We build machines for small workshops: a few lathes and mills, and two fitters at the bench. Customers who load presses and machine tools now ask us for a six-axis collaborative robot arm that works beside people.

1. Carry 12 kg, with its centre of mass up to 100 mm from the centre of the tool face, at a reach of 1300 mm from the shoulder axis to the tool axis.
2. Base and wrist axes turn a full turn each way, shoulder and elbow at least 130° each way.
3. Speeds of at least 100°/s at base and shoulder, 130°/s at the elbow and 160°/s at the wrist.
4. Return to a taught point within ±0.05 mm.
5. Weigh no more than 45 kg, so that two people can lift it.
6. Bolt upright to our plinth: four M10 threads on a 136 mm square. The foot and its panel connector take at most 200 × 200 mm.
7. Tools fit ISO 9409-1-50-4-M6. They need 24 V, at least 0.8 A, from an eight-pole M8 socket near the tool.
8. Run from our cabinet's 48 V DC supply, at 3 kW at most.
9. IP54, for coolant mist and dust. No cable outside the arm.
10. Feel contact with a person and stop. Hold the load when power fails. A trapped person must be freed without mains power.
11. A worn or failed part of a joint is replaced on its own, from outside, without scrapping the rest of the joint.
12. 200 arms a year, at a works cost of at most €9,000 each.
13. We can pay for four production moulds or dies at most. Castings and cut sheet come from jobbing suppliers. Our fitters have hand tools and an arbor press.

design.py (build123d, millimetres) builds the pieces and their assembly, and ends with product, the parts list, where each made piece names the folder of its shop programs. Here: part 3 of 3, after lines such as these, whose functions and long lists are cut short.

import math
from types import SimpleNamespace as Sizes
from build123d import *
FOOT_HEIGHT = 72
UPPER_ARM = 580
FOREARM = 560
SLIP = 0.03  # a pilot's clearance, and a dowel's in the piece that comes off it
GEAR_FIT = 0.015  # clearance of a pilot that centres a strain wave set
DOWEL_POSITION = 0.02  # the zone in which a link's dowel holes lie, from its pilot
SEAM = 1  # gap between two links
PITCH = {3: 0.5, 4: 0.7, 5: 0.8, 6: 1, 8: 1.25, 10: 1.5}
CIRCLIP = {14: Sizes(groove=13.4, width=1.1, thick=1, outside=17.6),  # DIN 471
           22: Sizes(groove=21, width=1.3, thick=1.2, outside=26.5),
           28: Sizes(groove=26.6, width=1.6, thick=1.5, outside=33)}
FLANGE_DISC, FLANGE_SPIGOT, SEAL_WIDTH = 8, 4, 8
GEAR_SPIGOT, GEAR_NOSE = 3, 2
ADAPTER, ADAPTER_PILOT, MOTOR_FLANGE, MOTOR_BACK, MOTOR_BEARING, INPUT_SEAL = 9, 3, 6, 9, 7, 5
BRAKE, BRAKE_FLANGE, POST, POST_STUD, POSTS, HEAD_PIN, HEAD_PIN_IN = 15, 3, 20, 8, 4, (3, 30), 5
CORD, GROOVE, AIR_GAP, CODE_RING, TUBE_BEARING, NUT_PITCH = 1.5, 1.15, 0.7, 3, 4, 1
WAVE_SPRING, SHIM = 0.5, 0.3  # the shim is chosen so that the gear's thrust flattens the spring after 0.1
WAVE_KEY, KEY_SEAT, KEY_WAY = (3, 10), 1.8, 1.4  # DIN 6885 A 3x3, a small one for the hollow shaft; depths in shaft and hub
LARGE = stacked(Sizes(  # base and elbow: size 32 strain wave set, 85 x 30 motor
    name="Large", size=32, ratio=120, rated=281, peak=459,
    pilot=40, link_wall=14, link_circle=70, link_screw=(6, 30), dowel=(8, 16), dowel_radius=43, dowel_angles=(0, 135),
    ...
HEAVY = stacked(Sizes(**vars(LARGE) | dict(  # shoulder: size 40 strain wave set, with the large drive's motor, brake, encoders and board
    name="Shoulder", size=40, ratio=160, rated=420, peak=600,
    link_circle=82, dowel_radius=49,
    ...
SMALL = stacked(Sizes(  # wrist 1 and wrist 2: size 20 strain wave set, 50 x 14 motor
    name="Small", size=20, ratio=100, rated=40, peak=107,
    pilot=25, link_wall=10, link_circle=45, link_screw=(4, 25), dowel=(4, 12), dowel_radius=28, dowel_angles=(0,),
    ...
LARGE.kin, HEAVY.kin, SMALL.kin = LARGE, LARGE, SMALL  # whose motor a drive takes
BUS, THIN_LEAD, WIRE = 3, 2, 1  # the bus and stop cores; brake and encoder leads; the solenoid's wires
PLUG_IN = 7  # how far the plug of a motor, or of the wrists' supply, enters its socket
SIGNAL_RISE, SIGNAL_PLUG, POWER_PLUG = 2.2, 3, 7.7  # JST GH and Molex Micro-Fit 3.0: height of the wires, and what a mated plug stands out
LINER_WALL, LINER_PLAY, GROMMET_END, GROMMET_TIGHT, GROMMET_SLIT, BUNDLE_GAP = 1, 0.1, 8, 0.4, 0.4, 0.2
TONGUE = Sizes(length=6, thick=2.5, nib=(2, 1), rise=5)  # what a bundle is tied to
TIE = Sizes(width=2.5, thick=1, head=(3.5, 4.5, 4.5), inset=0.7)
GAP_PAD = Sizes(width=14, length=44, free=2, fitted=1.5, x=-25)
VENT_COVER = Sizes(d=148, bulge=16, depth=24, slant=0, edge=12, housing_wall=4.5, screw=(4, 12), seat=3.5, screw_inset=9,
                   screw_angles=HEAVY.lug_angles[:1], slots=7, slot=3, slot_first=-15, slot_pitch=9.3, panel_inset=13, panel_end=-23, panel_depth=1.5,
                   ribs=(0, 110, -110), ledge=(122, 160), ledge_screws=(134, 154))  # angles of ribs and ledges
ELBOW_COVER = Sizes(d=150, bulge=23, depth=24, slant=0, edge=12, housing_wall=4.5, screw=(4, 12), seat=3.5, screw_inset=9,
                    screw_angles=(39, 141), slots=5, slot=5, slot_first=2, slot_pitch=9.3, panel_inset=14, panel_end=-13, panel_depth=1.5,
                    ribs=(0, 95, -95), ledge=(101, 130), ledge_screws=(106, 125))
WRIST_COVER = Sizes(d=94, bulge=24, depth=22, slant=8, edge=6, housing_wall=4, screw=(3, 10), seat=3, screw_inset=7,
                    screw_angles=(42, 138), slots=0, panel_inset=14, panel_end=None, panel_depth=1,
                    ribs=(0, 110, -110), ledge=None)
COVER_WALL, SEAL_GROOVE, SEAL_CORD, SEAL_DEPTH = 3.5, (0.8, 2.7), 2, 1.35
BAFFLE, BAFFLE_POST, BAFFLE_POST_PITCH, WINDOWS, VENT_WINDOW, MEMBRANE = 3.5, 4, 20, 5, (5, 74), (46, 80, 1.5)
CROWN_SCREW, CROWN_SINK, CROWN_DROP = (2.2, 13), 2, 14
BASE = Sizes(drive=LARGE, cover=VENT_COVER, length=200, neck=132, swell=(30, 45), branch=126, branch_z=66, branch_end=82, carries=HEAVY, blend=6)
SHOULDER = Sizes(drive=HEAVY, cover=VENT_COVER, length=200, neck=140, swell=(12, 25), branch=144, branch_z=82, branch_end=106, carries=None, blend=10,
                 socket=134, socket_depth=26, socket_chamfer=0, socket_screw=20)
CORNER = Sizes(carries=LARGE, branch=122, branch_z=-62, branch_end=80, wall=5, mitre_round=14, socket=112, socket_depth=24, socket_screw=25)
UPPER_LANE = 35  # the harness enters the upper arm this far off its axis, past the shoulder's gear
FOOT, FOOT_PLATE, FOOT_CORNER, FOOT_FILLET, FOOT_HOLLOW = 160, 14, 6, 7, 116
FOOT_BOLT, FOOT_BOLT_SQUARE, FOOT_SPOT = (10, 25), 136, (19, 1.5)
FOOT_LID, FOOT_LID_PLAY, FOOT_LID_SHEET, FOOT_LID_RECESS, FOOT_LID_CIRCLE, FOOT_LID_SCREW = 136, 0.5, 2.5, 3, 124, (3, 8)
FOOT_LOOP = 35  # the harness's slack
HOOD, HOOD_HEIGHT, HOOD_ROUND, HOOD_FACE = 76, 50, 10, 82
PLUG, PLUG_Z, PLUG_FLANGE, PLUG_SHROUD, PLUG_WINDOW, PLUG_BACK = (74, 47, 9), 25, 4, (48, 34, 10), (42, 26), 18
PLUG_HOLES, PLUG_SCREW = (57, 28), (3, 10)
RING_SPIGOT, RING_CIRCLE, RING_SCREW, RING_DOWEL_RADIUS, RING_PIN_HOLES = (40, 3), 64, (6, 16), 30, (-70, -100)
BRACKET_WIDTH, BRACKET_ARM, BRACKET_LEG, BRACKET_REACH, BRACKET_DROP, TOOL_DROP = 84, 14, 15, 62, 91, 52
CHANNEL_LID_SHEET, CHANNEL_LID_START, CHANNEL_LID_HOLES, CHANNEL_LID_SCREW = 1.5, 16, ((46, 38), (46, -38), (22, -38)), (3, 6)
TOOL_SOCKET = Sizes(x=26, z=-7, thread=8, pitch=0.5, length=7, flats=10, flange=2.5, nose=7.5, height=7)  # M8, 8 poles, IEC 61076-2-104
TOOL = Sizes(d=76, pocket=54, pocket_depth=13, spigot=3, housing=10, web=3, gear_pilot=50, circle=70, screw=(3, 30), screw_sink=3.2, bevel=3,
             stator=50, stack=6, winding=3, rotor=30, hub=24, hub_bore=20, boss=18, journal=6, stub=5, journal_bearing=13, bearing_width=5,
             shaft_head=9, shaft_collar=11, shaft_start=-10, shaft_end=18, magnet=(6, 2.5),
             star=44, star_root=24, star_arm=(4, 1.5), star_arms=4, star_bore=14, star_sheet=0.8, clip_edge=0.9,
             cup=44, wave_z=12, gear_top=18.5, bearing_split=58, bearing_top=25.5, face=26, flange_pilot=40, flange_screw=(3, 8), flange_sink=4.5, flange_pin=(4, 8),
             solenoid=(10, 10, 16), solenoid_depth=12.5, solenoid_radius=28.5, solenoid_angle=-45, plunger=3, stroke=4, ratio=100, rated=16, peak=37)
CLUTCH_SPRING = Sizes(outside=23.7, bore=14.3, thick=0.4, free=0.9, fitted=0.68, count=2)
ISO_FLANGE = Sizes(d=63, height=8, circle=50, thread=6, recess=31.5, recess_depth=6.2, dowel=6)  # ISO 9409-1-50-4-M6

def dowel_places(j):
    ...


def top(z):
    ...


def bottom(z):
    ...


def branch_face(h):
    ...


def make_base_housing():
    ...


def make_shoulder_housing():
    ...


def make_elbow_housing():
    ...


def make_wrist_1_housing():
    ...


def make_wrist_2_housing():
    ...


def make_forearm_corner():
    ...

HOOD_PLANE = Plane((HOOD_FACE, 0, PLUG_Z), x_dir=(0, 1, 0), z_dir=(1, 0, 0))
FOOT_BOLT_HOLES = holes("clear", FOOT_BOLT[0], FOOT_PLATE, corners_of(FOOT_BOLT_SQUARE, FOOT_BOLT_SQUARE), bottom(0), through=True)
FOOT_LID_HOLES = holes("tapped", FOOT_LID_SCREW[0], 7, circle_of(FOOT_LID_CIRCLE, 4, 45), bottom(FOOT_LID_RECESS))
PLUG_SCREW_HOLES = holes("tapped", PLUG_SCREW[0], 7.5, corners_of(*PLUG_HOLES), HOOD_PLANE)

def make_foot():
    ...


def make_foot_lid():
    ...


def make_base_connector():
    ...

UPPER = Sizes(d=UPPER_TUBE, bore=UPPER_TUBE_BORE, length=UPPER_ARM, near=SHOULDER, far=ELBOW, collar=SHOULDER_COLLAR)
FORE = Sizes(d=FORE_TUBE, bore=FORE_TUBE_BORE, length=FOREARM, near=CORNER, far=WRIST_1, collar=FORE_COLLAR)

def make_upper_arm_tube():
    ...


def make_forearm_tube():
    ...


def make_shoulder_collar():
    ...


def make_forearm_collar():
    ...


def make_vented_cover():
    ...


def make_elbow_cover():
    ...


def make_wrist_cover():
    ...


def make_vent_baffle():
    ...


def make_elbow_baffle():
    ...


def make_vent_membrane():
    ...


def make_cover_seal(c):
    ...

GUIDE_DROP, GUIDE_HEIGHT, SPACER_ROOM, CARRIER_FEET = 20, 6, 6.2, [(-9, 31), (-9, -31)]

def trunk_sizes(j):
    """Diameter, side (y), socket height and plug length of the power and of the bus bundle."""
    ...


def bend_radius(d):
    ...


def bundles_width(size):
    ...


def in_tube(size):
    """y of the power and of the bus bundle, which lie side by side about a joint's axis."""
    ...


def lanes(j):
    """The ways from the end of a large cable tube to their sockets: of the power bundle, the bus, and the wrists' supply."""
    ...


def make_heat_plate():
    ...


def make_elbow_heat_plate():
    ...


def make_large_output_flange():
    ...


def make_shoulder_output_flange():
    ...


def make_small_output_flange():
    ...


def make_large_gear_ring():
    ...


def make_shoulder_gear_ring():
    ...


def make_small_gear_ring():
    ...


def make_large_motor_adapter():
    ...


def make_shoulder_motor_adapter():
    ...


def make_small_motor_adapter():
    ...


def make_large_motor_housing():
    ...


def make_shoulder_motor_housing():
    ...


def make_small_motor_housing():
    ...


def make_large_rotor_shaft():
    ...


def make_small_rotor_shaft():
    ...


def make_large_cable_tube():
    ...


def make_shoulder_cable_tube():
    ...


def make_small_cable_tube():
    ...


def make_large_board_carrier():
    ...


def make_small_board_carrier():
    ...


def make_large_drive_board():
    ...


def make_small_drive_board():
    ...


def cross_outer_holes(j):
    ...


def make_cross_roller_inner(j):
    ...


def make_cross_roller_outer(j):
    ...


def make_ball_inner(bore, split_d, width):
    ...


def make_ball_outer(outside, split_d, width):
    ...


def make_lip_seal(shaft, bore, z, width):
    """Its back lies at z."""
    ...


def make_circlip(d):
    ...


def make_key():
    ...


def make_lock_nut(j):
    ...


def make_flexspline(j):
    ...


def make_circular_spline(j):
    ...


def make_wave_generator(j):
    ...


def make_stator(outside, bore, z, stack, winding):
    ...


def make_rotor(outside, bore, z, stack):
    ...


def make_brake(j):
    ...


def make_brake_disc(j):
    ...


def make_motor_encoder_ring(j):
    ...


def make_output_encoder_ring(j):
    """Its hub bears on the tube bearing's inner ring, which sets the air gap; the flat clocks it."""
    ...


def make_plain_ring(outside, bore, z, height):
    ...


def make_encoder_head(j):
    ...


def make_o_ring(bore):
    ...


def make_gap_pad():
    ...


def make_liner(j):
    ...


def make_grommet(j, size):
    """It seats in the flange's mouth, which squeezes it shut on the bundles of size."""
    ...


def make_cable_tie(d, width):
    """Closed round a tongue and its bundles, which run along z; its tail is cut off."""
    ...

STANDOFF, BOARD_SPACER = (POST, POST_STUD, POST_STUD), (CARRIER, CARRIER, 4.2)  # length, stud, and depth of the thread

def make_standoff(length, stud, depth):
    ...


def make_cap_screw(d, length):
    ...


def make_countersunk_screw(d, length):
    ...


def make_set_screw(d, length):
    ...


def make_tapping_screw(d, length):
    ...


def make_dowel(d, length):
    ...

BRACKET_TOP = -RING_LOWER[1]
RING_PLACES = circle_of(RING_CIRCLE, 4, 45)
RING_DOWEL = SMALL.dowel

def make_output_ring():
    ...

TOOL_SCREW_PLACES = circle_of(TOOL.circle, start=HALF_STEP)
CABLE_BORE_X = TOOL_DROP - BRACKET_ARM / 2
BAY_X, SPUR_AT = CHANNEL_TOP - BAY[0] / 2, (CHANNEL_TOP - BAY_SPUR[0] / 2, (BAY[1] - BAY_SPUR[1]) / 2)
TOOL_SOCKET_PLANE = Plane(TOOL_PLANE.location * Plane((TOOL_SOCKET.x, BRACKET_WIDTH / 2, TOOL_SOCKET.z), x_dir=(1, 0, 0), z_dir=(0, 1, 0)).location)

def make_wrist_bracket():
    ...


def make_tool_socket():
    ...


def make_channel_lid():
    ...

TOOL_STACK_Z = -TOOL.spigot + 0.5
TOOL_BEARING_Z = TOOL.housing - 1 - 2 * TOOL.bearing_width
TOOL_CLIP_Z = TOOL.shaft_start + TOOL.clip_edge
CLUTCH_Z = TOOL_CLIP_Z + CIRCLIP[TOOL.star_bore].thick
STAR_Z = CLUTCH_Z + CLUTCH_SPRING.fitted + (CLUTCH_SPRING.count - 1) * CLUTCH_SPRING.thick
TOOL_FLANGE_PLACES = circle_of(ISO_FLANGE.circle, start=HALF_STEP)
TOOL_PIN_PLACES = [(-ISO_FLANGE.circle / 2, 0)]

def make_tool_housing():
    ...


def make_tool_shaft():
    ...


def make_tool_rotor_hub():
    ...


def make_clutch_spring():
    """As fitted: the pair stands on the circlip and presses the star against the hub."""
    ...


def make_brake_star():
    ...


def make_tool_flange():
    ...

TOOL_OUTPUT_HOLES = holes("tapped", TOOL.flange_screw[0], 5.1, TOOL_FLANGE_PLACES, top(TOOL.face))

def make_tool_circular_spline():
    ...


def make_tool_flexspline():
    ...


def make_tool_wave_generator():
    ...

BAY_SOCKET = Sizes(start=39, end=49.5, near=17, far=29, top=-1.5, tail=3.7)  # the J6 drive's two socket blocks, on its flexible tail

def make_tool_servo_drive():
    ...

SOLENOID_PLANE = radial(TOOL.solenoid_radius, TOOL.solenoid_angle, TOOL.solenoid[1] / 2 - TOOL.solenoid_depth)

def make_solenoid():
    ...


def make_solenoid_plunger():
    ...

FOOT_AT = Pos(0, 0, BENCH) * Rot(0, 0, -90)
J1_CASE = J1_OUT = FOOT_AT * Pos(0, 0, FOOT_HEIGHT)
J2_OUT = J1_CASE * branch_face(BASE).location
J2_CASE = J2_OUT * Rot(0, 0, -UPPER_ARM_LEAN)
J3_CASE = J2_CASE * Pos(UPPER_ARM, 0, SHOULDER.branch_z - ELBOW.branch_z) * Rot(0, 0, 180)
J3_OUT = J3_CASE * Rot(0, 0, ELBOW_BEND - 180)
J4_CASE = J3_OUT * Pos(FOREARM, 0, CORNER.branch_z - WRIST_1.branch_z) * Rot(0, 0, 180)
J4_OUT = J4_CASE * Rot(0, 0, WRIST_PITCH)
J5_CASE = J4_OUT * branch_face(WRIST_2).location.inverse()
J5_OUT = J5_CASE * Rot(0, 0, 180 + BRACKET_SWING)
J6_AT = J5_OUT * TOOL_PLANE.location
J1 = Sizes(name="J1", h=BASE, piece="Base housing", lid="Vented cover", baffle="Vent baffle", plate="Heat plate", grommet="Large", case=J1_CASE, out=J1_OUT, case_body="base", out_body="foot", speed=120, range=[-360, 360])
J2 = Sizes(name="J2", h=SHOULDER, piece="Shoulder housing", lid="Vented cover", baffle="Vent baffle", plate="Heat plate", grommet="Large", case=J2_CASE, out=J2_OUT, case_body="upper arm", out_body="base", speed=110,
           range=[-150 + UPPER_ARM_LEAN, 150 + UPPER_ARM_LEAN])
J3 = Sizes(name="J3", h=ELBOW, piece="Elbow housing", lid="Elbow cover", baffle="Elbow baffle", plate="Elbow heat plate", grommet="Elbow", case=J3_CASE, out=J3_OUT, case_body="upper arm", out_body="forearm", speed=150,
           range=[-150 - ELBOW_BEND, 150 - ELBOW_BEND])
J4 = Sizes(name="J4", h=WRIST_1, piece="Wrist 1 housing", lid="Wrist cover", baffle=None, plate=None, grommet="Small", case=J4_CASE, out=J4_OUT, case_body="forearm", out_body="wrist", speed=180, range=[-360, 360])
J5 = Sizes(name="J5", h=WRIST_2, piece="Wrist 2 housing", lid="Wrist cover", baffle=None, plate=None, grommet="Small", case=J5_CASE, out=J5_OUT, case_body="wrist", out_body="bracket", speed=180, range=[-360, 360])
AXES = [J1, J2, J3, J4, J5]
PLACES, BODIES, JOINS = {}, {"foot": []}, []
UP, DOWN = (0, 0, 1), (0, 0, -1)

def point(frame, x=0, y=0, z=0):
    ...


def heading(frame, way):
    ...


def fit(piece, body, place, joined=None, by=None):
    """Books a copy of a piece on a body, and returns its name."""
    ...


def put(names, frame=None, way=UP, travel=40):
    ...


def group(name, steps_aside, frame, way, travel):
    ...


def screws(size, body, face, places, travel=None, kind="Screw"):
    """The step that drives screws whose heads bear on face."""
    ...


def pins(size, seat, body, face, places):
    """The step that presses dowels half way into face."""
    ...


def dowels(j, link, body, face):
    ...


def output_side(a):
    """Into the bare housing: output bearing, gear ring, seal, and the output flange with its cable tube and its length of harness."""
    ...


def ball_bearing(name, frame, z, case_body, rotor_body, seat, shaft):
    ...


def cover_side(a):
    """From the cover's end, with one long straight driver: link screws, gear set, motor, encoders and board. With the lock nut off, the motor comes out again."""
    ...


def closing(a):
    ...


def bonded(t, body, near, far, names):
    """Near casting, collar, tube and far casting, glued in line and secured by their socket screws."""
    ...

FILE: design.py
def tool_drive():
    t, at, rotor = TOOL, J6_AT, "J6 rotor"
    case, shaft = fit("Tool housing", "bracket", at), fit("Tool shaft", rotor, at)
    hub = fit("Tool rotor hub", rotor, at, shaft, "glue")
    bearings = [ball_bearing("Tool bearing", at, TOOL_BEARING_Z + k * t.bearing_width, "bracket", rotor, case, shaft) for k in (1, 0)]
    spinning = [put(hub), put(shaft, at, UP, 30), put(fit("Tool rotor", rotor, at, hub, "glue"), at, UP, 30),
                put(fit("Brake star", "J6 brake star", at * Pos(0, 0, STAR_Z)), at, DOWN, 10),
                *[put(fit("Clutch spring", rotor, at * Pos(0, 0, CLUTCH_Z + k * CLUTCH_SPRING.thick)), at, DOWN, 10) for k in reversed(range(CLUTCH_SPRING.count))],
                put(fit(f"Circlip {t.star_bore}", rotor, at * Pos(0, 0, TOOL_CLIP_Z), hub, "snap"), at, DOWN, 10),
                put(fit("Encoder magnet", rotor, at * Pos(0, 0, t.shaft_start), shaft, "glue"), at, DOWN, 10)]
    flat_motor = [put(case), *[put(b, at, DOWN, 20) for b in bearings], put(fit("Tool stator", "bracket", at, case, "glue"), at, DOWN, 20), *group("J6 rotor", spinning, at, DOWN, 35),
                  put(fit("Tool wave generator", rotor, at, shaft, "glue"), at, UP, 15)]
    pin, socket = at * SOLENOID_PLANE.location, J5_OUT * TOOL_SOCKET_PLANE.location
    return [put(fit("Tool socket", "bracket", socket), socket, UP, 15),
            put(fit("Tool servo drive", "bracket", at, "Wrist bracket-1", "glue"), at, UP, 20),  # on insulating thermal tape
            put([fit("Brake solenoid", "bracket", pin, "Wrist bracket-1", "glue"), fit("Brake plunger", "J6 brake pin", pin)], at, UP, 20),
            *group("J6 motor", flat_motor, at, UP, 20),
            put([fit("Tool circular spline", "bracket", at), fit("Tool flexspline", "tool", at)], at, UP, 20),
            screws(t.screw, "bracket", at * Pos(0, 0, t.bearing_top - t.screw_sink), TOOL_SCREW_PLACES),
            pins(t.flange_pin, "Tool flexspline-1", "tool", at * Pos(0, 0, t.face), TOOL_PIN_PLACES),
            put(fit("Tool flange", "tool", at), at, UP, 15),
            screws(t.flange_screw, "tool", at * Pos(0, 0, t.face + ISO_FLANGE.height - t.flange_sink), TOOL_FLANGE_PLACES)]


def build_order():
    hood, lid = FOOT_AT * HOOD_PLANE.location, FOOT_AT * bottom(FOOT_LID_RECESS).location
    foot = fit("Foot", "foot", FOOT_AT)
    order = [{"group": "foot", "steps": [put(foot), put(fit("Foot lid", "foot", lid), lid, UP, 10),
                                         screws(FOOT_LID_SCREW, "foot", lid * Pos(0, 0, FOOT_LID_SHEET), FOOT_LID_HOLES.points, kind="Countersunk screw")]},
             put("@foot"), screws(FOOT_BOLT, "foot", FOOT_AT * Pos(0, 0, FOOT_PLATE - FOOT_SPOT[1]), FOOT_BOLT_HOLES.points, 90), dowels(LARGE, foot, "foot", J1_OUT)]
    base = fit(J1.piece, "base", J1_CASE)
    order += [*group("base", [put(base), *output_side(J1), dowels(HEAVY, base, "base", J2_OUT)], J1_CASE, UP, 30), *cover_side(J1),
              put(fit("Base connector", "foot", hood), hood, UP, 30),  # once the harness's tail is drawn out of the window and plugged into it
              screws(PLUG_SCREW, "foot", hood * Pos(0, 0, PLUG_FLANGE), PLUG_SCREW_HOLES.points, 35)]
    upper = bonded(UPPER, "upper arm", J2_CASE, J3_CASE, (J2.piece, "Shoulder collar", "Upper arm tube", J3.piece))
    order += [*group("upper arm", upper + output_side(J2) + output_side(J3), J2_CASE, UP, 30), *cover_side(J2)]
    fore = bonded(FORE, "forearm", J3_OUT, J4_CASE, ("Forearm corner", "Forearm collar", "Forearm tube", J4.piece))
    order += [*group("forearm", [*fore, *output_side(J4), dowels(LARGE, "Forearm corner-1", "forearm", J3_OUT)], J3_OUT, DOWN, 30), *cover_side(J3)]
    wrist = fit(J5.piece, "wrist", J5_CASE)
    order += [*group("wrist", [put(wrist), *output_side(J5), dowels(SMALL, wrist, "wrist", J4_OUT)], J4_OUT, DOWN, 30), *cover_side(J4)]
    ring, under = fit("Output ring", "bracket", J5_OUT), J5_OUT * bottom(BRACKET_TOP).location
    order += [*group("output ring", [put(ring), dowels(SMALL, ring, "bracket", J5_OUT), pins(RING_DOWEL, ring, "bracket", under, [(-RING_DOWEL_RADIUS, 0)])], J5_OUT, DOWN, 20), *cover_side(J5),
              *group("bracket", [put(fit("Wrist bracket", "bracket", J5_OUT)), *tool_drive()], J5_OUT, DOWN, 20),
              screws(RING_SCREW, "bracket", under * Pos(0, 0, BRACKET_ARM - RING_SCREW[0] - 0.5), RING_PLACES, 100),
              put(fit("Channel lid", "bracket", J6_AT), J6_AT, UP, 40),  # once the harness is plugged in under it
              screws(CHANNEL_LID_SCREW, "bracket", J6_AT * Pos(0, 0, CHANNEL_LID_SHEET), CHANNEL_LID_HOLES, 40)]
    return order + [step for a in AXES for step in closing(a)]


# ======== Harness ========
def cable(d, colour, corners):
    """A cable along corners (body, point), each rounded to three diameters' radius."""
    radius, spots, through = bend_radius(d), [Vector(p) for _, p in corners], []
    mark = lambda body, p, way: through.append([body, [round(v, 2) for v in p], [round(v, 4) for v in way.normalized()]])
    mark(corners[0][0], spots[0], spots[1] - spots[0])
    for (body, _), before, here, after in zip(corners[1:], spots, spots[1:], spots[2:]):
        come, go = (here - before).normalized(), (after - here).normalized()
        half = math.radians(come.get_angle(go)) / 2
        if half < 0.1:
            mark(body, here, come + go)
            continue
        mark(body, here - come * radius * math.tan(half), come)
        mark(body, here + (go - come).normalized() * radius * (1 / math.cos(half) - 1), come + go)
        mark(body, here + go * radius * math.tan(half), go)
    mark(corners[-1][0], spots[-1], spots[-1] - spots[-2])
    return {"d": d, "finish": colour + " rubber", "through": [p for p, q in zip(through, through[1:] + [None]) if not q or math.dist(p[1], q[1]) > 1.5]}


def on(body, frame, *points):
    return [(body, point(frame, *p)) for p in points]


def trunk(k, colour):
    """The power (0) or bus (1) bundle, from board to board. Between grommet and tie its thin cores lie loose, with 3 mm of slack, and wind round each other."""
    offset = lambda size: in_tube(size)[k]

    def arch(j):
        """Height of the slack loop over a wrist's upright sockets."""
        return trunk_sizes(j)[0][2] + POWER_PLUG + bend_radius(j.power)

    def up_the_tube(a, size, turn=1):
        j, y = a.h.drive, offset(size)
        _, side, z, _ = trunk_sizes(j)[k]
        if j.upright:
            way = [(0, y, j.brake_z - 10), (0, y, arch(j)), (0, side * j.inner_mouth, arch(j)), (0, side * j.inner_mouth, z)]
        else:
            n = lanes(j)[2 if size is SMALL and not k else k]
            way = [(n.x, n.y, j.brake_z - 10), (n.x, n.y, n.arch), (n.x, n.y + n.side * (bend_radius(n.d) + TONGUE.length + n.d / 2), n.arch), n.socket]
        return on(a.out_body, a.out, (0, turn * y, GROMMET_END + 1)) + on(a.case_body, a.case, *way)

    def down_the_motor(a, size, leave=None):
        j, (x, y) = a.h.drive, a.h.drive.clips[k]
        z = trunk_sizes(j)[k][2]
        high = arch(j) if j.upright else z
        start = [(j.outer_mouth, y, z)] + [(j.outer_mouth, y, high)] * j.upright
        return on(a.case_body, a.case, *start, (x, y, high), (x, y, j.reader_z - GUIDE_DROP + 1), (j.clips[0][0], -offset(size), leave or a.h.branch_z))

    big, small, side, tool_z = offset(LARGE), offset(SMALL), 1 - 2 * k, BRACKET_TOP - BRACKET_ARM / 2
    loop = [(x * FOOT_LOOP, big + y * side * FOOT_LOOP, PLUG_Z) for x, y in ((1, 0), (1, 1), (-1, 1), (-1, 0), (0, 0))]
    past_gear, bay_z = SHOULDER.branch_z + UPPER_LANE, BAY_SOCKET.top - 2.5
    runs = [(LARGE, on("foot", FOOT_AT, (HOOD_FACE - PLUG_BACK, big, PLUG_Z), *loop) + up_the_tube(J1, LARGE)),
            (LARGE, down_the_motor(J1, LARGE) + up_the_tube(J2, LARGE)),
            (LARGE, down_the_motor(J2, LARGE, past_gear) + on("upper arm", J2_CASE, (SHOULDER.branch_end, -big, past_gear), (UPPER_ARM / 2, 0, SHOULDER.branch_z + 2 * big)) + down_the_motor(J3, LARGE)[::-1]),
            (SMALL, up_the_tube(J3, SMALL)[::-1] + on("forearm", J3_OUT, (0, small, CORNER.branch_z), (FOREARM / 2, small, CORNER.branch_z)) + down_the_motor(J4, SMALL)[::-1]),
            (SMALL, up_the_tube(J4, SMALL)[::-1] + down_the_motor(J5, SMALL)[::-1]),
            (SMALL, up_the_tube(J5, SMALL, -1)[::-1] + on("bracket", J5_OUT, (0, -small, tool_z)) + on("bracket", J6_AT, (CABLE_BORE_X, small, bay_z), (CABLE_BORE_X, side * BAY_SOCKET.near, bay_z)))]
    return [cable(trunk_sizes(size)[k][0], colour, corners) for size, corners in runs]


def leads(a):
    """Motor, brake and encoder leads loop through the housing's bulge to their plugs at the back of the drive board."""
    j, bend = a.h.drive, 3 * a.h.drive.lead + 0.2
    high, low, back = j.board_top + j.lead_rise, j.board_top + SIGNAL_RISE, -j.board_back
    wide, near = back - j.lead_plug - bend, back - SIGNAL_PLUG - 3 * THIN_LEAD - 0.2
    brake_y, brake_z, head_z, under = j.motor / 5, j.brake_z + BRAKE / 2, j.reader_z - 1.5, high - 2 * bend
    runs = [*[(j.lead, "orange", [(-j.lead_radius, n * j.lead, j.wall_z - 1), (-j.lead_radius, n * j.lead, under), (wide, n * j.lead, under), (wide, n * j.lead_pitch, high), (back + PLUG_IN, n * j.lead_pitch, high)])
              for n in j.lead_cores],
            (THIN_LEAD, "blue", [(-math.sqrt((j.motor / 2) ** 2 - brake_y ** 2), brake_y, brake_z), (near, brake_y, brake_z), (near, j.lead_apart, low), (back, j.lead_apart, low)]),
            (THIN_LEAD, "grey", [(-j.post_circle / 2 - 4, -8, head_z), (near, -8, head_z), (near, -j.lead_apart, low), (back, -j.lead_apart, low)])]
    return [cable(d, colour, on(a.case_body, a.case, *corners)) for d, colour, corners in runs]


def tool_leads():
    """J6's motor, brake and tool socket, to their plugs in the bay."""
    t, s, coil = TOOL, BAY_SOCKET, J6_AT * Rot(0, 0, TOOL.solenoid_angle)
    motor_z, tail, spur_y = TOOL_STACK_Z - 2, t.solenoid_radius + t.solenoid[2], SPUR_AT[1] - 2.5
    return [cable(THIN_LEAD, "orange", on("bracket", J6_AT, (t.stator / 2 - 2, 0, motor_z), (s.start + 2, 0, motor_z), (s.start + 2, -s.near, motor_z))),
            *[cable(WIRE, "blue", on("bracket", coil, (tail, 0, z), (tail + 3.6, 0, z), (tail + 3.6, 7.2, z))) for z in (-9, -7)],
            cable(BUS, "black", on("bracket", J6_AT, (TOOL_SOCKET.x, BRACKET_WIDTH / 2 - TOOL_SOCKET.length, TOOL_SOCKET.z), (TOOL_SOCKET.x, spur_y, TOOL_SOCKET.z), (s.start, spur_y, TOOL_SOCKET.z)))]


def copies(piece, shape):
    return [place * shape for place in PLACES[piece]]


if __name__ == "__main__":
    order = build_order()
    assembly = Compound(children=[
        *copies("Foot", make_foot()),  # Foot
        *copies("Foot lid", make_foot_lid()),  # Foot lid
        *copies("Base connector", make_base_connector()),  # Base connector
        *copies("Base housing", make_base_housing()),  # Base housing

        *copies("Shoulder housing", make_shoulder_housing()),  # Shoulder housing
        *copies("Shoulder collar", make_shoulder_collar()),  # Shoulder collar
        *copies("Upper arm tube", make_upper_arm_tube()),  # Upper arm tube
        *copies("Elbow housing", make_elbow_housing()),  # Elbow housing
        *copies("Forearm corner", make_forearm_corner()),  # Forearm corner
        *copies("Forearm collar", make_forearm_collar()),  # Forearm collar
        *copies("Forearm tube", make_forearm_tube()),  # Forearm tube
        *copies("Wrist 1 housing", make_wrist_1_housing()),  # Wrist 1 housing
        *copies("Wrist 2 housing", make_wrist_2_housing()),  # Wrist 2 housing
        *copies("Output ring", make_output_ring()),  # Output ring
        *copies("Wrist bracket", make_wrist_bracket()),  # Wrist bracket
        *copies("Channel lid", make_channel_lid()),  # Channel lid
        *copies("Vented cover", make_vented_cover()),  # Vented cover
        *copies("Elbow cover", make_elbow_cover()),  # Elbow cover
        *copies("Wrist cover", make_wrist_cover()),  # Wrist cover
        *copies("Vent baffle", make_vent_baffle()),  # Vent baffle
        *copies("Elbow baffle", make_elbow_baffle()),  # Elbow baffle
        *copies("Vent membrane", make_vent_membrane()),  # Vent membrane
        *copies("Heat plate", make_heat_plate()),  # Heat plate
        *copies("Elbow heat plate", make_elbow_heat_plate()),  # Elbow heat plate
        *copies("Gap pad", make_gap_pad()),  # Gap pad
        *copies("Large liner", make_liner(LARGE)),  # Large liner
        *copies("Shoulder liner", make_liner(HEAVY)),  # Shoulder liner
        *copies("Small liner", make_liner(SMALL)),  # Small liner
        *copies("Large grommet", make_grommet(LARGE, LARGE)),  # Large grommet
        *copies("Elbow grommet", make_grommet(LARGE, SMALL)),  # Elbow grommet
        *copies("Small grommet", make_grommet(SMALL, SMALL)),  # Small grommet
        *copies("Power tie", make_cable_tie(LARGE.power, LARGE.power)),  # Power tie
        *copies("Thin tie", make_cable_tie(BUS, BUS)),  # Thin tie
        *copies("Wrist tie", make_cable_tie(BUS, bundles_width(SMALL))),  # Wrist tie
        *copies("Vented cover seal", make_cover_seal(VENT_COVER)),  # Vented cover seal
        *copies("Elbow cover seal", make_cover_seal(ELBOW_COVER)),  # Elbow cover seal
        *copies("Wrist cover seal", make_cover_seal(WRIST_COVER)),  # Wrist cover seal
        *copies("Large output flange", make_large_output_flange()),  # Large output flange
        *copies("Large gear ring", make_large_gear_ring()),  # Large gear ring
        *copies("Large motor adapter", make_large_motor_adapter()),  # Large motor adapter
        *copies("Large motor housing", make_large_motor_housing()),  # Large motor housing
        *copies("Large rotor shaft", make_large_rotor_shaft()),  # Large rotor shaft
        *copies("Large cable tube", make_large_cable_tube()),  # Large cable tube
        *copies("Large board carrier", make_large_board_carrier()),  # Large board carrier
        *copies("Large drive board", make_large_drive_board()),  # Large drive board
        *copies("Large cross roller inner ring", make_cross_roller_inner(LARGE)),  # Large cross roller inner ring
        *copies("Large cross roller outer ring", make_cross_roller_outer(LARGE)),  # Large cross roller outer ring
        *copies("Large shaft seal", make_lip_seal(LARGE.seal, LARGE.bearing, SEAM, SEAL_WIDTH)),  # Large shaft seal
        *copies("Large flexspline", make_flexspline(LARGE)),  # Large flexspline
        *copies("Large circular spline", make_circular_spline(LARGE)),  # Large circular spline
        *copies("Large wave generator", make_wave_generator(LARGE)),  # Large wave generator
        *copies("Large gear O-ring", make_o_ring(LARGE.gear_pilot - 4)),  # Large gear O-ring
        *copies("Large stator", make_stator(LARGE.stator, LARGE.rotor + 1, LARGE.stack_z, LARGE.stack, LARGE.winding)),  # Large stator
        *copies("Large rotor", make_rotor(LARGE.rotor, LARGE.rotor_bore, LARGE.stack_z, LARGE.stack)),  # Large rotor
        *copies("Large motor bearing inner ring", make_ball_inner(LARGE.journal, LARGE.journal + 3.8, MOTOR_BEARING)),  # Large motor bearing inner ring
        *copies("Large motor bearing outer ring", make_ball_outer(LARGE.journal_bearing, LARGE.journal + 3.8, MOTOR_BEARING)),  # Large motor bearing outer ring
        *copies("Large wave spring", make_plain_ring(LARGE.journal_bearing - 0.3, LARGE.journal_bearing - 6, LARGE.rear_z + MOTOR_BEARING, WAVE_SPRING)),  # Large wave spring
        *copies("Large bearing shim", make_plain_ring(LARGE.journal_bearing - 0.2, LARGE.shim_bore, LARGE.wall_z + MOTOR_BEARING - SHIM, SHIM)),  # Large bearing shim
        *copies("Large input seal", make_lip_seal(LARGE.journal, LARGE.journal_bearing, 0, INPUT_SEAL)),  # Large input seal
        *copies("Large tube seal", make_lip_seal(LARGE.tube, LARGE.tube_seal[0], 0, LARGE.tube_seal[1])),  # Large tube seal
        *copies("Large tube bearing inner ring", make_ball_inner(LARGE.tube_journal, LARGE.tube_journal + 2.4, TUBE_BEARING)),  # Large tube bearing inner ring
        *copies("Large tube bearing outer ring", make_ball_outer(LARGE.tube_bearing, LARGE.tube_journal + 2.4, TUBE_BEARING)),  # Large tube bearing outer ring
        *copies("Large lock nut", make_lock_nut(LARGE)),  # Large lock nut
        *copies("Large brake", make_brake(LARGE)),  # Large brake
        *copies("Large brake disc", make_brake_disc(LARGE)),  # Large brake disc
        *copies("Large motor encoder ring", make_motor_encoder_ring(LARGE)),  # Large motor encoder ring
        *copies("Large output encoder ring", make_output_encoder_ring(LARGE)),  # Large output encoder ring
        *copies("Large encoder head", make_encoder_head(LARGE)),  # Large encoder head
        *copies("Shoulder output flange", make_shoulder_output_flange()),  # Shoulder output flange
        *copies("Shoulder gear ring", make_shoulder_gear_ring()),  # Shoulder gear ring
        *copies("Shoulder motor adapter", make_shoulder_motor_adapter()),  # Shoulder motor adapter
        *copies("Shoulder motor housing", make_shoulder_motor_housing()),  # Shoulder motor housing
        *copies("Shoulder cable tube", make_shoulder_cable_tube()),  # Shoulder cable tube
        *copies("Shoulder cross roller inner ring", make_cross_roller_inner(HEAVY)),  # Shoulder cross roller inner ring
        *copies("Shoulder cross roller outer ring", make_cross_roller_outer(HEAVY)),  # Shoulder cross roller outer ring
        *copies("Shoulder shaft seal", make_lip_seal(HEAVY.seal, HEAVY.bearing, SEAM, SEAL_WIDTH)),  # Shoulder shaft seal
        *copies("Shoulder flexspline", make_flexspline(HEAVY)),  # Shoulder flexspline
        *copies("Shoulder circular spline", make_circular_spline(HEAVY)),  # Shoulder circular spline
        *copies("Shoulder wave generator", make_wave_generator(HEAVY)),  # Shoulder wave generator
        *copies("Shoulder gear O-ring", make_o_ring(HEAVY.gear_pilot - 4)),  # Shoulder gear O-ring
        *copies("Small output flange", make_small_output_flange()),  # Small output flange
        *copies("Small gear ring", make_small_gear_ring()),  # Small gear ring
        *copies("Small motor adapter", make_small_motor_adapter()),  # Small motor adapter
        *copies("Small motor housing", make_small_motor_housing()),  # Small motor housing
        *copies("Small rotor shaft", make_small_rotor_shaft()),  # Small rotor shaft
        *copies("Small cable tube", make_small_cable_tube()),  # Small cable tube
        *copies("Small board carrier", make_small_board_carrier()),  # Small board carrier
        *copies("Small drive board", make_small_drive_board()),  # Small drive board
        *copies("Small cross roller inner ring", make_cross_roller_inner(SMALL)),  # Small cross roller inner ring
        *copies("Small cross roller outer ring", make_cross_roller_outer(SMALL)),  # Small cross roller outer ring
        *copies("Small shaft seal", make_lip_seal(SMALL.seal, SMALL.bearing, SEAM, SEAL_WIDTH)),  # Small shaft seal
        *copies("Small flexspline", make_flexspline(SMALL)),  # Small flexspline
        *copies("Small circular spline", make_circular_spline(SMALL)),  # Small circular spline
        *copies("Small wave generator", make_wave_generator(SMALL)),  # Small wave generator
        *copies("Small gear O-ring", make_o_ring(SMALL.gear_pilot - 4)),  # Small gear O-ring
        *copies("Small stator", make_stator(SMALL.stator, SMALL.rotor + 1, SMALL.stack_z, SMALL.stack, SMALL.winding)),  # Small stator
        *copies("Small rotor", make_rotor(SMALL.rotor, SMALL.rotor_bore, SMALL.stack_z, SMALL.stack)),  # Small rotor
        *copies("Small motor bearing inner ring", make_ball_inner(SMALL.journal, SMALL.journal + 3.8, MOTOR_BEARING)),  # Small motor bearing inner ring
        *copies("Small motor bearing outer ring", make_ball_outer(SMALL.journal_bearing, SMALL.journal + 3.8, MOTOR_BEARING)),  # Small motor bearing outer ring
        *copies("Small wave spring", make_plain_ring(SMALL.journal_bearing - 0.3, SMALL.journal_bearing - 6, SMALL.rear_z + MOTOR_BEARING, WAVE_SPRING)),  # Small wave spring
        *copies("Small bearing shim", make_plain_ring(SMALL.journal_bearing - 0.2, SMALL.shim_bore, SMALL.wall_z + MOTOR_BEARING - SHIM, SHIM)),  # Small bearing shim
        *copies("Small input seal", make_lip_seal(SMALL.journal, SMALL.journal_bearing, 0, INPUT_SEAL)),  # Small input seal
        *copies("Small tube seal", make_lip_seal(SMALL.tube, SMALL.tube_seal[0], 0, SMALL.tube_seal[1])),  # Small tube seal
        *copies("Small tube bearing inner ring", make_ball_inner(SMALL.tube_journal, SMALL.tube_journal + 2.4, TUBE_BEARING)),  # Small tube bearing inner ring
        *copies("Small tube bearing outer ring", make_ball_outer(SMALL.tube_bearing, SMALL.tube_journal + 2.4, TUBE_BEARING)),  # Small tube bearing outer ring
        *copies("Small lock nut", make_lock_nut(SMALL)),  # Small lock nut
        *copies("Small brake", make_brake(SMALL)),  # Small brake
        *copies("Small brake disc", make_brake_disc(SMALL)),  # Small brake disc
        *copies("Small motor encoder ring", make_motor_encoder_ring(SMALL)),  # Small motor encoder ring
        *copies("Small output encoder ring", make_output_encoder_ring(SMALL)),  # Small output encoder ring
        *copies("Small encoder head", make_encoder_head(SMALL)),  # Small encoder head
        *copies("Tool housing", make_tool_housing()),  # Tool housing
        *copies("Tool shaft", make_tool_shaft()),  # Tool shaft
        *copies("Tool rotor hub", make_tool_rotor_hub()),  # Tool rotor hub
        *copies("Brake star", make_brake_star()),  # Brake star
        *copies("Tool flange", make_tool_flange()),  # Tool flange
        *copies("Tool circular spline", make_tool_circular_spline()),  # Tool circular spline
        *copies("Tool flexspline", make_tool_flexspline()),  # Tool flexspline
        *copies("Tool wave generator", make_tool_wave_generator()),  # Tool wave generator
        *copies("Tool servo drive", make_tool_servo_drive()),  # Tool servo drive
        *copies("Tool socket", make_tool_socket()),  # Tool socket
        *copies("Clutch spring", make_clutch_spring()),  # Clutch spring
        *copies("Standoff", make_standoff(*STANDOFF)),  # Standoff
        *copies("Board spacer", make_standoff(*BOARD_SPACER)),  # Board spacer
        *copies("Tool stator", make_stator(TOOL.stator, TOOL.rotor + 1, TOOL_STACK_Z, TOOL.stack, TOOL.winding)),  # Tool stator
        *copies("Tool rotor", make_rotor(TOOL.rotor, TOOL.hub, TOOL_STACK_Z, TOOL.stack)),  # Tool rotor
        *copies("Tool bearing inner ring", make_ball_inner(TOOL.journal, TOOL.journal + 2.2, TOOL.bearing_width)),  # Tool bearing inner ring
        *copies("Tool bearing outer ring", make_ball_outer(TOOL.journal_bearing, TOOL.journal + 2.2, TOOL.bearing_width)),  # Tool bearing outer ring
        *copies("Encoder magnet", make_dowel(*TOOL.magnet)),  # Encoder magnet
        *copies("Brake solenoid", make_solenoid()),  # Brake solenoid
        *copies("Brake plunger", make_solenoid_plunger()),  # Brake plunger
        *copies("Crown screw", make_tapping_screw(*CROWN_SCREW)),  # Crown screw
        *copies("Key", make_key()),  # Key
        *copies("Circlip 14", make_circlip(14)),  # Circlip 14
        *copies("Circlip 22", make_circlip(22)),  # Circlip 22
        *copies("Circlip 28", make_circlip(28)),  # Circlip 28
        *copies("Countersunk screw M3x8", make_countersunk_screw(3, 8)),  # Countersunk screw M3x8
        *copies("Countersunk screw M4x8", make_countersunk_screw(4, 8)),  # Countersunk screw M4x8
        *copies("Countersunk screw M4x16", make_countersunk_screw(4, 16)),  # Countersunk screw M4x16
        *copies("Countersunk screw M4x20", make_countersunk_screw(4, 20)),  # Countersunk screw M4x20
        *copies("Countersunk screw M4x25", make_countersunk_screw(4, 25)),  # Countersunk screw M4x25
        *copies("Dowel 4x12", make_dowel(4, 12)),  # Dowel 4x12
        *copies("Dowel 3x30", make_dowel(*HEAD_PIN)),  # Dowel 3x30
        *copies("Dowel 4x8", make_dowel(4, 8)),  # Dowel 4x8
        *copies("Dowel 5x10", make_dowel(5, 10)),  # Dowel 5x10
        *copies("Dowel 6x12", make_dowel(6, 12)),  # Dowel 6x12
        *copies("Dowel 8x16", make_dowel(8, 16)),  # Dowel 8x16
        *copies("Screw M3x10", make_cap_screw(3, 10)),  # Screw M3x10
        *copies("Screw M3x12", make_cap_screw(3, 12)),  # Screw M3x12
        *copies("Screw M3x20", make_cap_screw(3, 20)),  # Screw M3x20
        *copies("Screw M3x30", make_cap_screw(3, 30)),  # Screw M3x30
        *copies("Screw M3x35", make_cap_screw(3, 35)),  # Screw M3x35
        *copies("Screw M3x5", make_cap_screw(3, 5)),  # Screw M3x5
        *copies("Screw M3x6", make_cap_screw(3, 6)),  # Screw M3x6
        *copies("Screw M3x8", make_cap_screw(3, 8)),  # Screw M3x8
        *copies("Screw M4x12", make_cap_screw(4, 12)),  # Screw M4x12
        *copies("Screw M4x25", make_cap_screw(4, 25)),  # Screw M4x25
        *copies("Screw M5x12", make_cap_screw(5, 12)),  # Screw M5x12
        *copies("Screw M5x30", make_cap_screw(5, 30)),  # Screw M5x30
        *copies("Screw M5x35", make_cap_screw(5, 35)),  # Screw M5x35
        *copies("Screw M5x45", make_cap_screw(5, 45)),  # Screw M5x45
        *copies("Screw M6x16", make_cap_screw(6, 16)),  # Screw M6x16
        *copies("Screw M6x30", make_cap_screw(6, 30)),  # Screw M6x30
        *copies("Screw M6x55", make_cap_screw(6, 55)),  # Screw M6x55
        *copies("Screw M8x16", make_cap_screw(8, 16)),  # Screw M8x16
        *copies("Screw M10x20", make_cap_screw(10, 20)),  # Screw M10x20
        *copies("Screw M10x25", make_cap_screw(*FOOT_BOLT)),  # Screw M10x25
        *copies("Set screw M4x4", make_set_screw(4, 4)),  # Set screw M4x4
    ])

    PAINT, BRIGHT, BLACK = "#e6e4d8 paint", "aluminium", "black anodised aluminium"

    def made(material, finish, *names):
        return {n: {"folder": n.lower().replace(" ", "_"), "material": material, "finish": finish} for n in names}

    def unit(name, material, finish, grams, *sets):
        threads = [{"male": False, "d": h.d, "pitch": PITCH[h.d], "from": point(h.face.location, x, y), "to": point(h.face.location, x, y, -h.depth)} for h in sets for x, y in h.points]
        return {"bought": name, "material": material, "finish": finish, "grams": grams, **({"threads": threads} if threads else {})}

    def lip_seal(shaft, bore, width):
        return unit(f"radial shaft seal {shaft}x{bore}x{width} NBR", "rubber NBR", "black rubber", round((bore ** 2 - shaft ** 2) * width / 1100) + 1)

    def gear_units(j):
        g = j.grams
        gear = f"strain wave reducer, cup component set size {j.size}, {j.ratio}:1"
        cross = f"crossed roller bearing {j.bearing_bore}x{j.bearing}x{j.bearing_width} with rings drilled to order"
        units = {"cross roller inner ring": unit(cross, "steel", "steel", g["inner"]), "cross roller outer ring": unit(cross, "steel", "steel", g["outer"], cross_outer_holes(j)),
                 "circular spline": unit(gear, "steel", "steel", g["circular"]), "flexspline": unit(gear, "steel", "steel", g["flex"]), "wave generator": unit(gear, "steel", "steel", g["wave"]),
                 "shaft seal": lip_seal(j.seal, j.bearing, SEAL_WIDTH), "gear O-ring": {"bought": f"ORING {j.gear_pilot - 4}x{CORD}"}}
        return {f"{j.name} {n}": u for n, u in units.items()}

    def motor_units(j, motor_name, brake_name, ball, thin_ball, nut):
        g, thin = j.grams, f"sealed ball bearing {thin_ball}, {j.tube_journal}x{j.tube_bearing}x{TUBE_BEARING}"
        units = {"stator": unit(motor_name, "steel", "copper", g["stator"]), "rotor": unit(motor_name, "steel", "nickel", g["rotor"]),
                 "brake": unit(brake_name, "steel", "blackened steel", g["brake"]), "brake disc": unit(brake_name, "steel", "steel", g["disc"]),
                 "motor bearing inner ring": ball, "motor bearing outer ring": ball,
                 "tube bearing inner ring": unit(thin, "steel", "steel", 2), "tube bearing outer ring": unit(thin, "steel", "steel", 2),
                 "wave spring": unit(f"wave spring washer for a {j.journal_bearing} mm bearing, 0.4 thick, free height 2", "spring steel", "blackened steel", 1),
                 "bearing shim": unit(f"shim ring DIN 988 {j.shim_bore}x{j.journal_bearing}x{SHIM}", "steel", "steel", 1),
                 "input seal": lip_seal(j.journal, j.journal_bearing, INPUT_SEAL), "tube seal": lip_seal(j.tube, *j.tube_seal),
                 "lock nut": unit(f"lock nut DIN 981 {nut}, M{j.tube_journal}x{NUT_PITCH}", "steel", "steel", round(j.nut[0] * j.nut[1] / 11))
                 | {"threads": [{"male": False, "d": j.tube_journal, "pitch": NUT_PITCH, "from": [0, 0, 0], "to": [0, 0, j.nut[1]]}]},
                 "motor encoder ring": unit(f"magnetic code ring {j.motor_ring} mm", "aluminium", "dark grey plastic", round(j.motor_ring / 2)),
                 "output encoder ring": unit(f"magnetic code ring {j.output_ring} mm on a hub with a flat", "aluminium", "dark grey plastic", round(j.output_ring / 4)),
                 "encoder head": unit(f"dual absolute ring encoder head {j.post_circle + 8} mm, 19 bit, with self-powered turn counter, 3.3 V 0.3 W", "FR4", "green plastic", round(j.post_circle / 4))}
        return {f"{j.name} {n}": u for n, u in units.items()}

    def spacer(length, stud, depth):
        return {"bought": f"hexagon spacer M3x{length}, male and female", "material": "brass", "finish": "brass", "grams": round(length / 7),
                "threads": [{"male": True, "d": 3, "pitch": 0.5, "from": [0, 0, 0], "to": [0, 0, -stud]}, {"male": False, "d": 3, "pitch": 0.5, "from": [0, 0, length], "to": [0, 0, length - depth]}]}

    both = lambda *names: [f"{size} {n}" for n in names for size in ("Large", "Small")]
    all_three = lambda *names: both(*names) + [f"Shoulder {n}" for n in names]
    STANDARD = {"Screw": "ISO4762", "Countersunk screw": "ISO10642", "Set screw": "ISO4026", "Dowel": "ISO2338"}
    TOOL_GEAR = f"flat strain wave reducer size 17, {TOOL.ratio}:1, with crossed roller output bearing"
    TOOL_MOTOR = "frameless motor 50x6, 48 V 70 W, 0.22 N m, with thermistor"
    PIN_BRAKE = "pull solenoid 48 V 1.5 W with spring return and hardened pin, 4 mm stroke"
    pieces = {
        **made("aluminium A356", PAINT, "Foot", "Base housing", "Shoulder housing", "Elbow housing", "Forearm corner", "Wrist 1 housing", "Wrist 2 housing"),
        **made("aluminium 6061-T6", PAINT, "Upper arm tube", "Forearm tube", "Shoulder collar", "Forearm collar", "Output ring"),
        **made("aluminium 6061-T6", "#a8a69a anodised aluminium", "Wrist bracket"),
        **made("aluminium 6061-T6", BRIGHT, *all_three("gear ring", "motor adapter")),
        **made("aluminium 6061-T6", BLACK, *all_three("motor housing"), "Tool housing"),
        **made("aluminium 7075-T6", BLACK, "Tool flange"),
        **made("aluminium 5052-H32", BRIGHT, "Foot lid", "Channel lid"),
        **made("aluminium 1050-H14", BRIGHT, "Heat plate", "Elbow heat plate"),
        **made("alloy steel 42CrMo4", "steel", *all_three("output flange", "cable tube"), *both("rotor shaft")),
        **made("stainless steel 303", "stainless steel", "Tool shaft"),
        **made("brass C360", "brass", "Tool rotor hub"),
        **made("stainless spring steel 301", "stainless steel", "Brake star"),
        **made("PC-ABS", "#e6e4d8 plastic", "Vented cover", "Elbow cover", "Wrist cover"),
        **made("PA12", "black plastic", "Vent baffle", "Elbow baffle", *both("board carrier")),
        **made("FR4", "blue plastic", *both("drive board")),
        **gear_units(LARGE), **gear_units(HEAVY), **gear_units(SMALL),
        **motor_units(LARGE, "frameless motor 85x30, 48 V 1000 W, 3.6 N m, with thermistor", "spring-applied brake 48 V 12 W, 4 N m", unit("ball bearing 6806, 30x42x7", "steel", "steel", 13), 6703, "KM3"),
        **motor_units(SMALL, "frameless motor 50x14, 48 V 170 W, 0.54 N m, with thermistor", "spring-applied brake 48 V 5 W, 0.8 N m", {"bought": "BEARING 6805"}, 6701, "KM1"),
        **{f"Circlip {d}": unit(f"circlip DIN 471 {d}x{c.thick}", "spring steel", "blackened steel", round(d * d / 260, 1)) | {"flexible": True} for d, c in CIRCLIP.items()},
        "Key": unit("parallel key DIN 6885 A {0}x{0}x{1}".format(*WAVE_KEY), "steel", "steel", 0.7),
        **{n: {"bought": f"{STANDARD[kind]} {size}", "finish": "blackened steel"} for n in PLACES for kind, _, size in [n.rpartition(" ")] if kind in STANDARD},
        **{f"{n} seal": unit(f"cover sealing ring, closed-cell EPDM foam cord {SEAL_CORD} mm, {round(math.pi * c.d + 2 * c.bulge - 15, -1):.0f} long", "foam", "black rubber", 1)
           for n, c in (("Vented cover", VENT_COVER), ("Elbow cover", ELBOW_COVER), ("Wrist cover", WRIST_COVER))},
        "Crown screw": {"bought": f"countersunk tapping screw ISO 7050 ST{CROWN_SCREW[0]}x{CROWN_SCREW[1]}", "material": "steel", "finish": "blackened steel", "grams": 0.3,
                        "threads": [{"male": True, "d": CROWN_SCREW[0], "pitch": -0.8, "from": [0, 0, -2], "to": [0, 0, -CROWN_SCREW[1]]}]},
        "Vent membrane": unit("water-repellent filter fleece {}x{}x{} with adhesive rim, IP54".format(*MEMBRANE), "PET", "black plastic", 1),
        "Gap pad": unit("thermal gap pad {width}x{length}x{free}, 5 W/mK, insulating, adhesive on one side".format(**vars(GAP_PAD)), "silicone rubber", "grey rubber", 4),
        **{f"{j.name} liner": unit(f"PTFE tube {j.tube_bore}x{j.tube_bore - 2 * LINER_WALL}, {j.tube_end - GROMMET_END:.0f} long", "PTFE", "white plastic", round(j.tube_bore * j.tube_end / 160))
           for j in (LARGE, HEAVY, SMALL)},
        **{f"{n} grommet": unit(f"slit cable grommet for a {j.tube_bore} mm bore, holes {size.power} and {BUS}", "rubber NBR", "black rubber", round(j.tube_bore ** 2 / 100, 1))
           for n, j, size in (("Large", LARGE, LARGE), ("Elbow", LARGE, SMALL), ("Small", SMALL, SMALL))},
        **{f"{n} tie": unit(f"cable tie {TIE.width}x100, closed on {what}", "PA66", "black plastic", 0.2)
           for n, what in (("Power", "the power bundle"), ("Thin", "a thin bundle"), ("Wrist", "two thin bundles"))},
        "Standoff": spacer(*STANDOFF), "Board spacer": spacer(*BOARD_SPACER),
        "Base connector": unit("sealed panel connector IP65, 48 V 60 A and signal contacts", "PA6-GF30", "black plastic", 70),
        "Tool circular spline": unit(TOOL_GEAR, "steel", "blackened steel", 250), "Tool flexspline": unit(TOOL_GEAR, "steel", "blackened steel", 95, TOOL_OUTPUT_HOLES),
        "Tool wave generator": unit(TOOL_GEAR, "steel", "steel", 40),
        "Tool stator": unit(TOOL_MOTOR, "steel", "copper", 55), "Tool rotor": unit(TOOL_MOTOR, "steel", "nickel", 11),
        "Tool bearing inner ring": {"bought": "BEARING 686"}, "Tool bearing outer ring": {"bought": "BEARING 686"},
        "Encoder magnet": {"bought": f"MAGNET {TOOL.magnet[0]}x{TOOL.magnet[1]}"},  # magnetised across its diameter
        "Tool servo drive": unit("round servo drive 54 mm, 48 V 5 A, fused, CAN FD with 120 ohm termination, two-channel safe torque off, on-axis encoder with self-powered turn counter, "
                                 "brake output with rescue input, 24 V 1 A tool supply and I/O", "FR4", "blue plastic", 18),
        "Tool socket": unit("panel socket M8, 8 poles, IP67, 30 V 1.5 A", "brass", "blackened steel", 6)
        | {"threads": [{"male": True, "d": TOOL_SOCKET.thread, "pitch": TOOL_SOCKET.pitch, "from": [0, 0, 0], "to": [0, 0, -TOOL_SOCKET.length]}]},
        "Clutch spring": unit("disc spring {outside}x{bore}x{thick}, free height {free}".format(**vars(CLUTCH_SPRING)), "spring steel", "blackened steel", 0.9) | {"flexible": True},
        "Brake solenoid": unit(PIN_BRAKE, "steel", "zinc steel", 9), "Brake plunger": unit(PIN_BRAKE, "steel", "steel", 2)}

    def hinge(name, on_body, moves, frame, limits=None):
        return {"name": name, "type": "hinge", "on": on_body, "moves": moves, "at": point(frame), "axis": heading(frame, UP), **({"range": limits} if limits else {})}

    def dowelled(j, face, pilot, pilot_z, hole_z):
        """One side of a link's joint: it seats on face and centres on its pilot, and both dowel holes are held to these."""
        return {"datums": [point(face, y=j.dowel_radius - j.dowel[0] / 2), point(face, pilot / 2, z=pilot_z)],
                "features": [{"at": point(face, x, y, hole_z), "size": "H7", "position": DOWEL_POSITION} for x, y in dowel_places(j)]}

    def band(d, z, size):
        return {"at": point(Location(), -d / 2, z=z), "size": size}

    tolerances = {**{name: dowelled(j, face.location, j.pilot, -FLANGE_SPIGOT / 2, -j.dowel[1] / 4)
                     for name, j, face in (("Foot", LARGE, top(FOOT_HEIGHT)), ("Base housing", HEAVY, branch_face(BASE)), ("Forearm corner", LARGE, top(0)))},
                  **{f"{j.name} output flange": dowelled(j, Location(), j.pilot - SLIP, -FLANGE_SPIGOT / 2, j.dowel[1] / 4) for j in (LARGE, HEAVY)},
                  **{f"{j.name} rotor shaft": {"features": [band(j.shaft - GEAR_FIT, j.key_z, "h6")]} for j in (LARGE, SMALL)}}
    for j in (LARGE, HEAVY, SMALL):  # the pilots that centre a strain wave set, and the bore that grips its cable tube
        flange = tolerances.setdefault(f"{j.name} output flange", {"features": []})
        flange["features"] += [band(j.boss_bore - GEAR_FIT, j.cup_z + GEAR_SPIGOT / 2, "h7"), band(j.tube_spigot, j.cup_z / 2, "H7")]
        tolerances[f"{j.name} gear ring"] = {"features": [band(j.gear_pilot, j.gear_z - GEAR_SPIGOT / 2, "H7")]}
        tolerances[f"{j.name} motor adapter"] = {"features": [band(j.gear_pilot, j.adapter_z + GEAR_NOSE / 2, "H7")]}

    CARRIED = (J1, J2)  # these housings turn on a standing output flange
    BRAKE_PIN = J6_AT * SOLENOID_PLANE.location  # drawn with power on; without, its spring pushes it between the star's arms
    product = {
        "name": "Six-axis collaborative robot arm, 12 kg, 1300 mm",
        "yearly": 200,
        "pieces": pieces, "bodies": BODIES, "joins": JOINS, "order": order, "tolerances": tolerances,
        "joints": [*[hinge(a.name, *((a.out_body, a.case_body) if a in CARRIED else (a.case_body, a.out_body)), a.case, a.range) for a in AXES],
                   hinge("J6", "bracket", "tool", J6_AT, [-360, 360]),
                   *[hinge(f"{a.name} motor", a.case_body, f"{a.name} rotor", a.case) for a in AXES], hinge("J6 motor", "bracket", "J6 rotor", J6_AT),
                   hinge("J6 slip clutch", "J6 rotor", "J6 brake star", J6_AT) | {"holds_by": ["Clutch spring-1", "Brake star-1"]},
                   {"name": "J6 brake", "type": "slide", "on": "bracket", "moves": "J6 brake pin", "at": point(BRAKE_PIN), "axis": heading(BRAKE_PIN, DOWN), "range": [0, TOOL.stroke],
                    "holds_by": ["Brake solenoid-1", "Brake plunger-1"]}],
        "couples": [*[{"follows": f"{a.name} motor", "drive": a.name, "ratio": a.h.drive.ratio * (1 if a in CARRIED else -1), "between": [a.wave, a.flexspline], "unit": True} for a in AXES],
                    {"follows": "J6 motor", "drive": "J6", "ratio": -TOOL.ratio, "between": ["Tool wave generator-1", "Tool flexspline-1"], "unit": True}],
        # Rated and peak torque are the lower of the gear's limits and the motor's torque x ratio x 0.74: at J1 and J3 the gear's, at J2 the motor's (its gear bears 586 and 841).
        "drives": [*[{"joint": a.name, "by": [a.stator, a.rotor], "rated": a.h.drive.rated, "peak": a.h.drive.peak, "speed": a.speed, "brake": True} for a in AXES],
                   {"joint": "J6", "by": ["Tool stator-1", "Tool rotor-1"], "rated": TOOL.rated, "peak": TOOL.peak, "speed": 180, "brake": True}],
        "tools": [{"on": "Tool flange-1", "at": point(J6_AT, z=TOOL.face + ISO_FLANGE.height), "payload_kg": 12}],
        # Rails: 48 V, 30 A (60 A peak), from the cabinet, which holds the 30 A fuse and the braking resistor, through the base connector,
        #   then from board to board in the red bundle: twenty PTFE cores of 0.5 mm2 on Micro-Fit plugs of 2 x 10, 3 A a contact (6 A peak),
        #   and four behind the 10 A fuse of the elbow's wrist outlet.
        #   Behind a 1 A fuse, each board feeds its brake, and makes 12 V, 0.4 A for its gate drivers, and 3.3 V, 0.3 A for its controller and encoders.
        # The green bundle's six cores carry the bus, two safe-torque-off channels and the rescue feed. The cabinet's stop button opens both channels, and so does its safety-rated monitor when a joint leaves its range:
        #   A cuts the gate drivers' supply and the brake's high side, B the drivers' enable and the brake's low side.
        #   The rescue feed, 48 V, 1 A from the cabinet's battery through a hold-to-run button, lets the pendant lift one brake at a time with the bridges dead.
        #   On a drive board it first pulls in a relay, which shorts the motor's windings and then passes the current on to the brake.
        #   The bus is terminated with 120 ohm at its two ends, in the cabinet and on J6's drive, and on no board between them.
        # Motor currents are rms. J1 to J3: Large drive board, 21 A a motor (30 A peak, whose crest of 43 A is read in a range of 66), three cores of 2.5 mm2.
        # J4, J5: Small drive board, 4 A (11 A; 16 in a range of 27). J6: Tool servo drive, 1.6 A (3.7 A). The arm has no fan: the castings shed the heat.
        # On each, orange is the motor, blue the brake output and the winding's thermistor, and grey the two encoders; J6 reads its magnet on the drive itself.
        # The black lead is the tool socket's, with 24 V, 1 A and I/O from J6's drive.
        # The harness comes crimped; each twisting length goes in with its joint's flange, the tails follow a pull wire, and the contacts click into keyed housings.
        # One board serves J1 to J3: its wrist outlet stays empty at J1 and J2, and its inner trunk socket at J3, where the trunk ends.
        # The thermistor's wires leave the stator with the motor lead; neither they nor the plugs are drawn, and each bundle is drawn as one cable
        "cables": [*trunk(0, "red"), *trunk(1, "green"), *[c for a in AXES for c in leads(a)], *tool_leads()],
        "show": [{"move": {"J1": -35, "J2": 30, "J3": 8, "J4": -38, "J5": -27}, "seconds": 1.2},
                 {"move": {"J2": 42, "J3": 10, "J4": -52, "J6": -180}, "seconds": 1},
                 {"move": {"J1": 50, "J2": 5, "J3": -25, "J4": 20, "J5": -110, "J6": 0}, "seconds": 1.4},
                 {"move": {"J1": 70, "J2": 35, "J3": 5, "J4": -10, "J6": 200}, "seconds": 1.2},
                 {"move": {"J1": 0, "J2": 0, "J3": 0, "J4": 0, "J5": 0, "J6": 0}, "seconds": 1.4}],
        "stands": False, "mounted": ["Foot-1", *[f"Screw M{FOOT_BOLT[0]}x{FOOT_BOLT[1]}-{k + 1}" for k in range(4)]],
        "spec": {"grams": 40000,
                 "volts": 48, "watts": 3000, "ip": 54, "mates": [["Tool flange-1", f"PCD {ISO_FLANGE.circle}"], ["Foot-1", f"holes {FOOT_BOLT_SQUARE}"]]}}
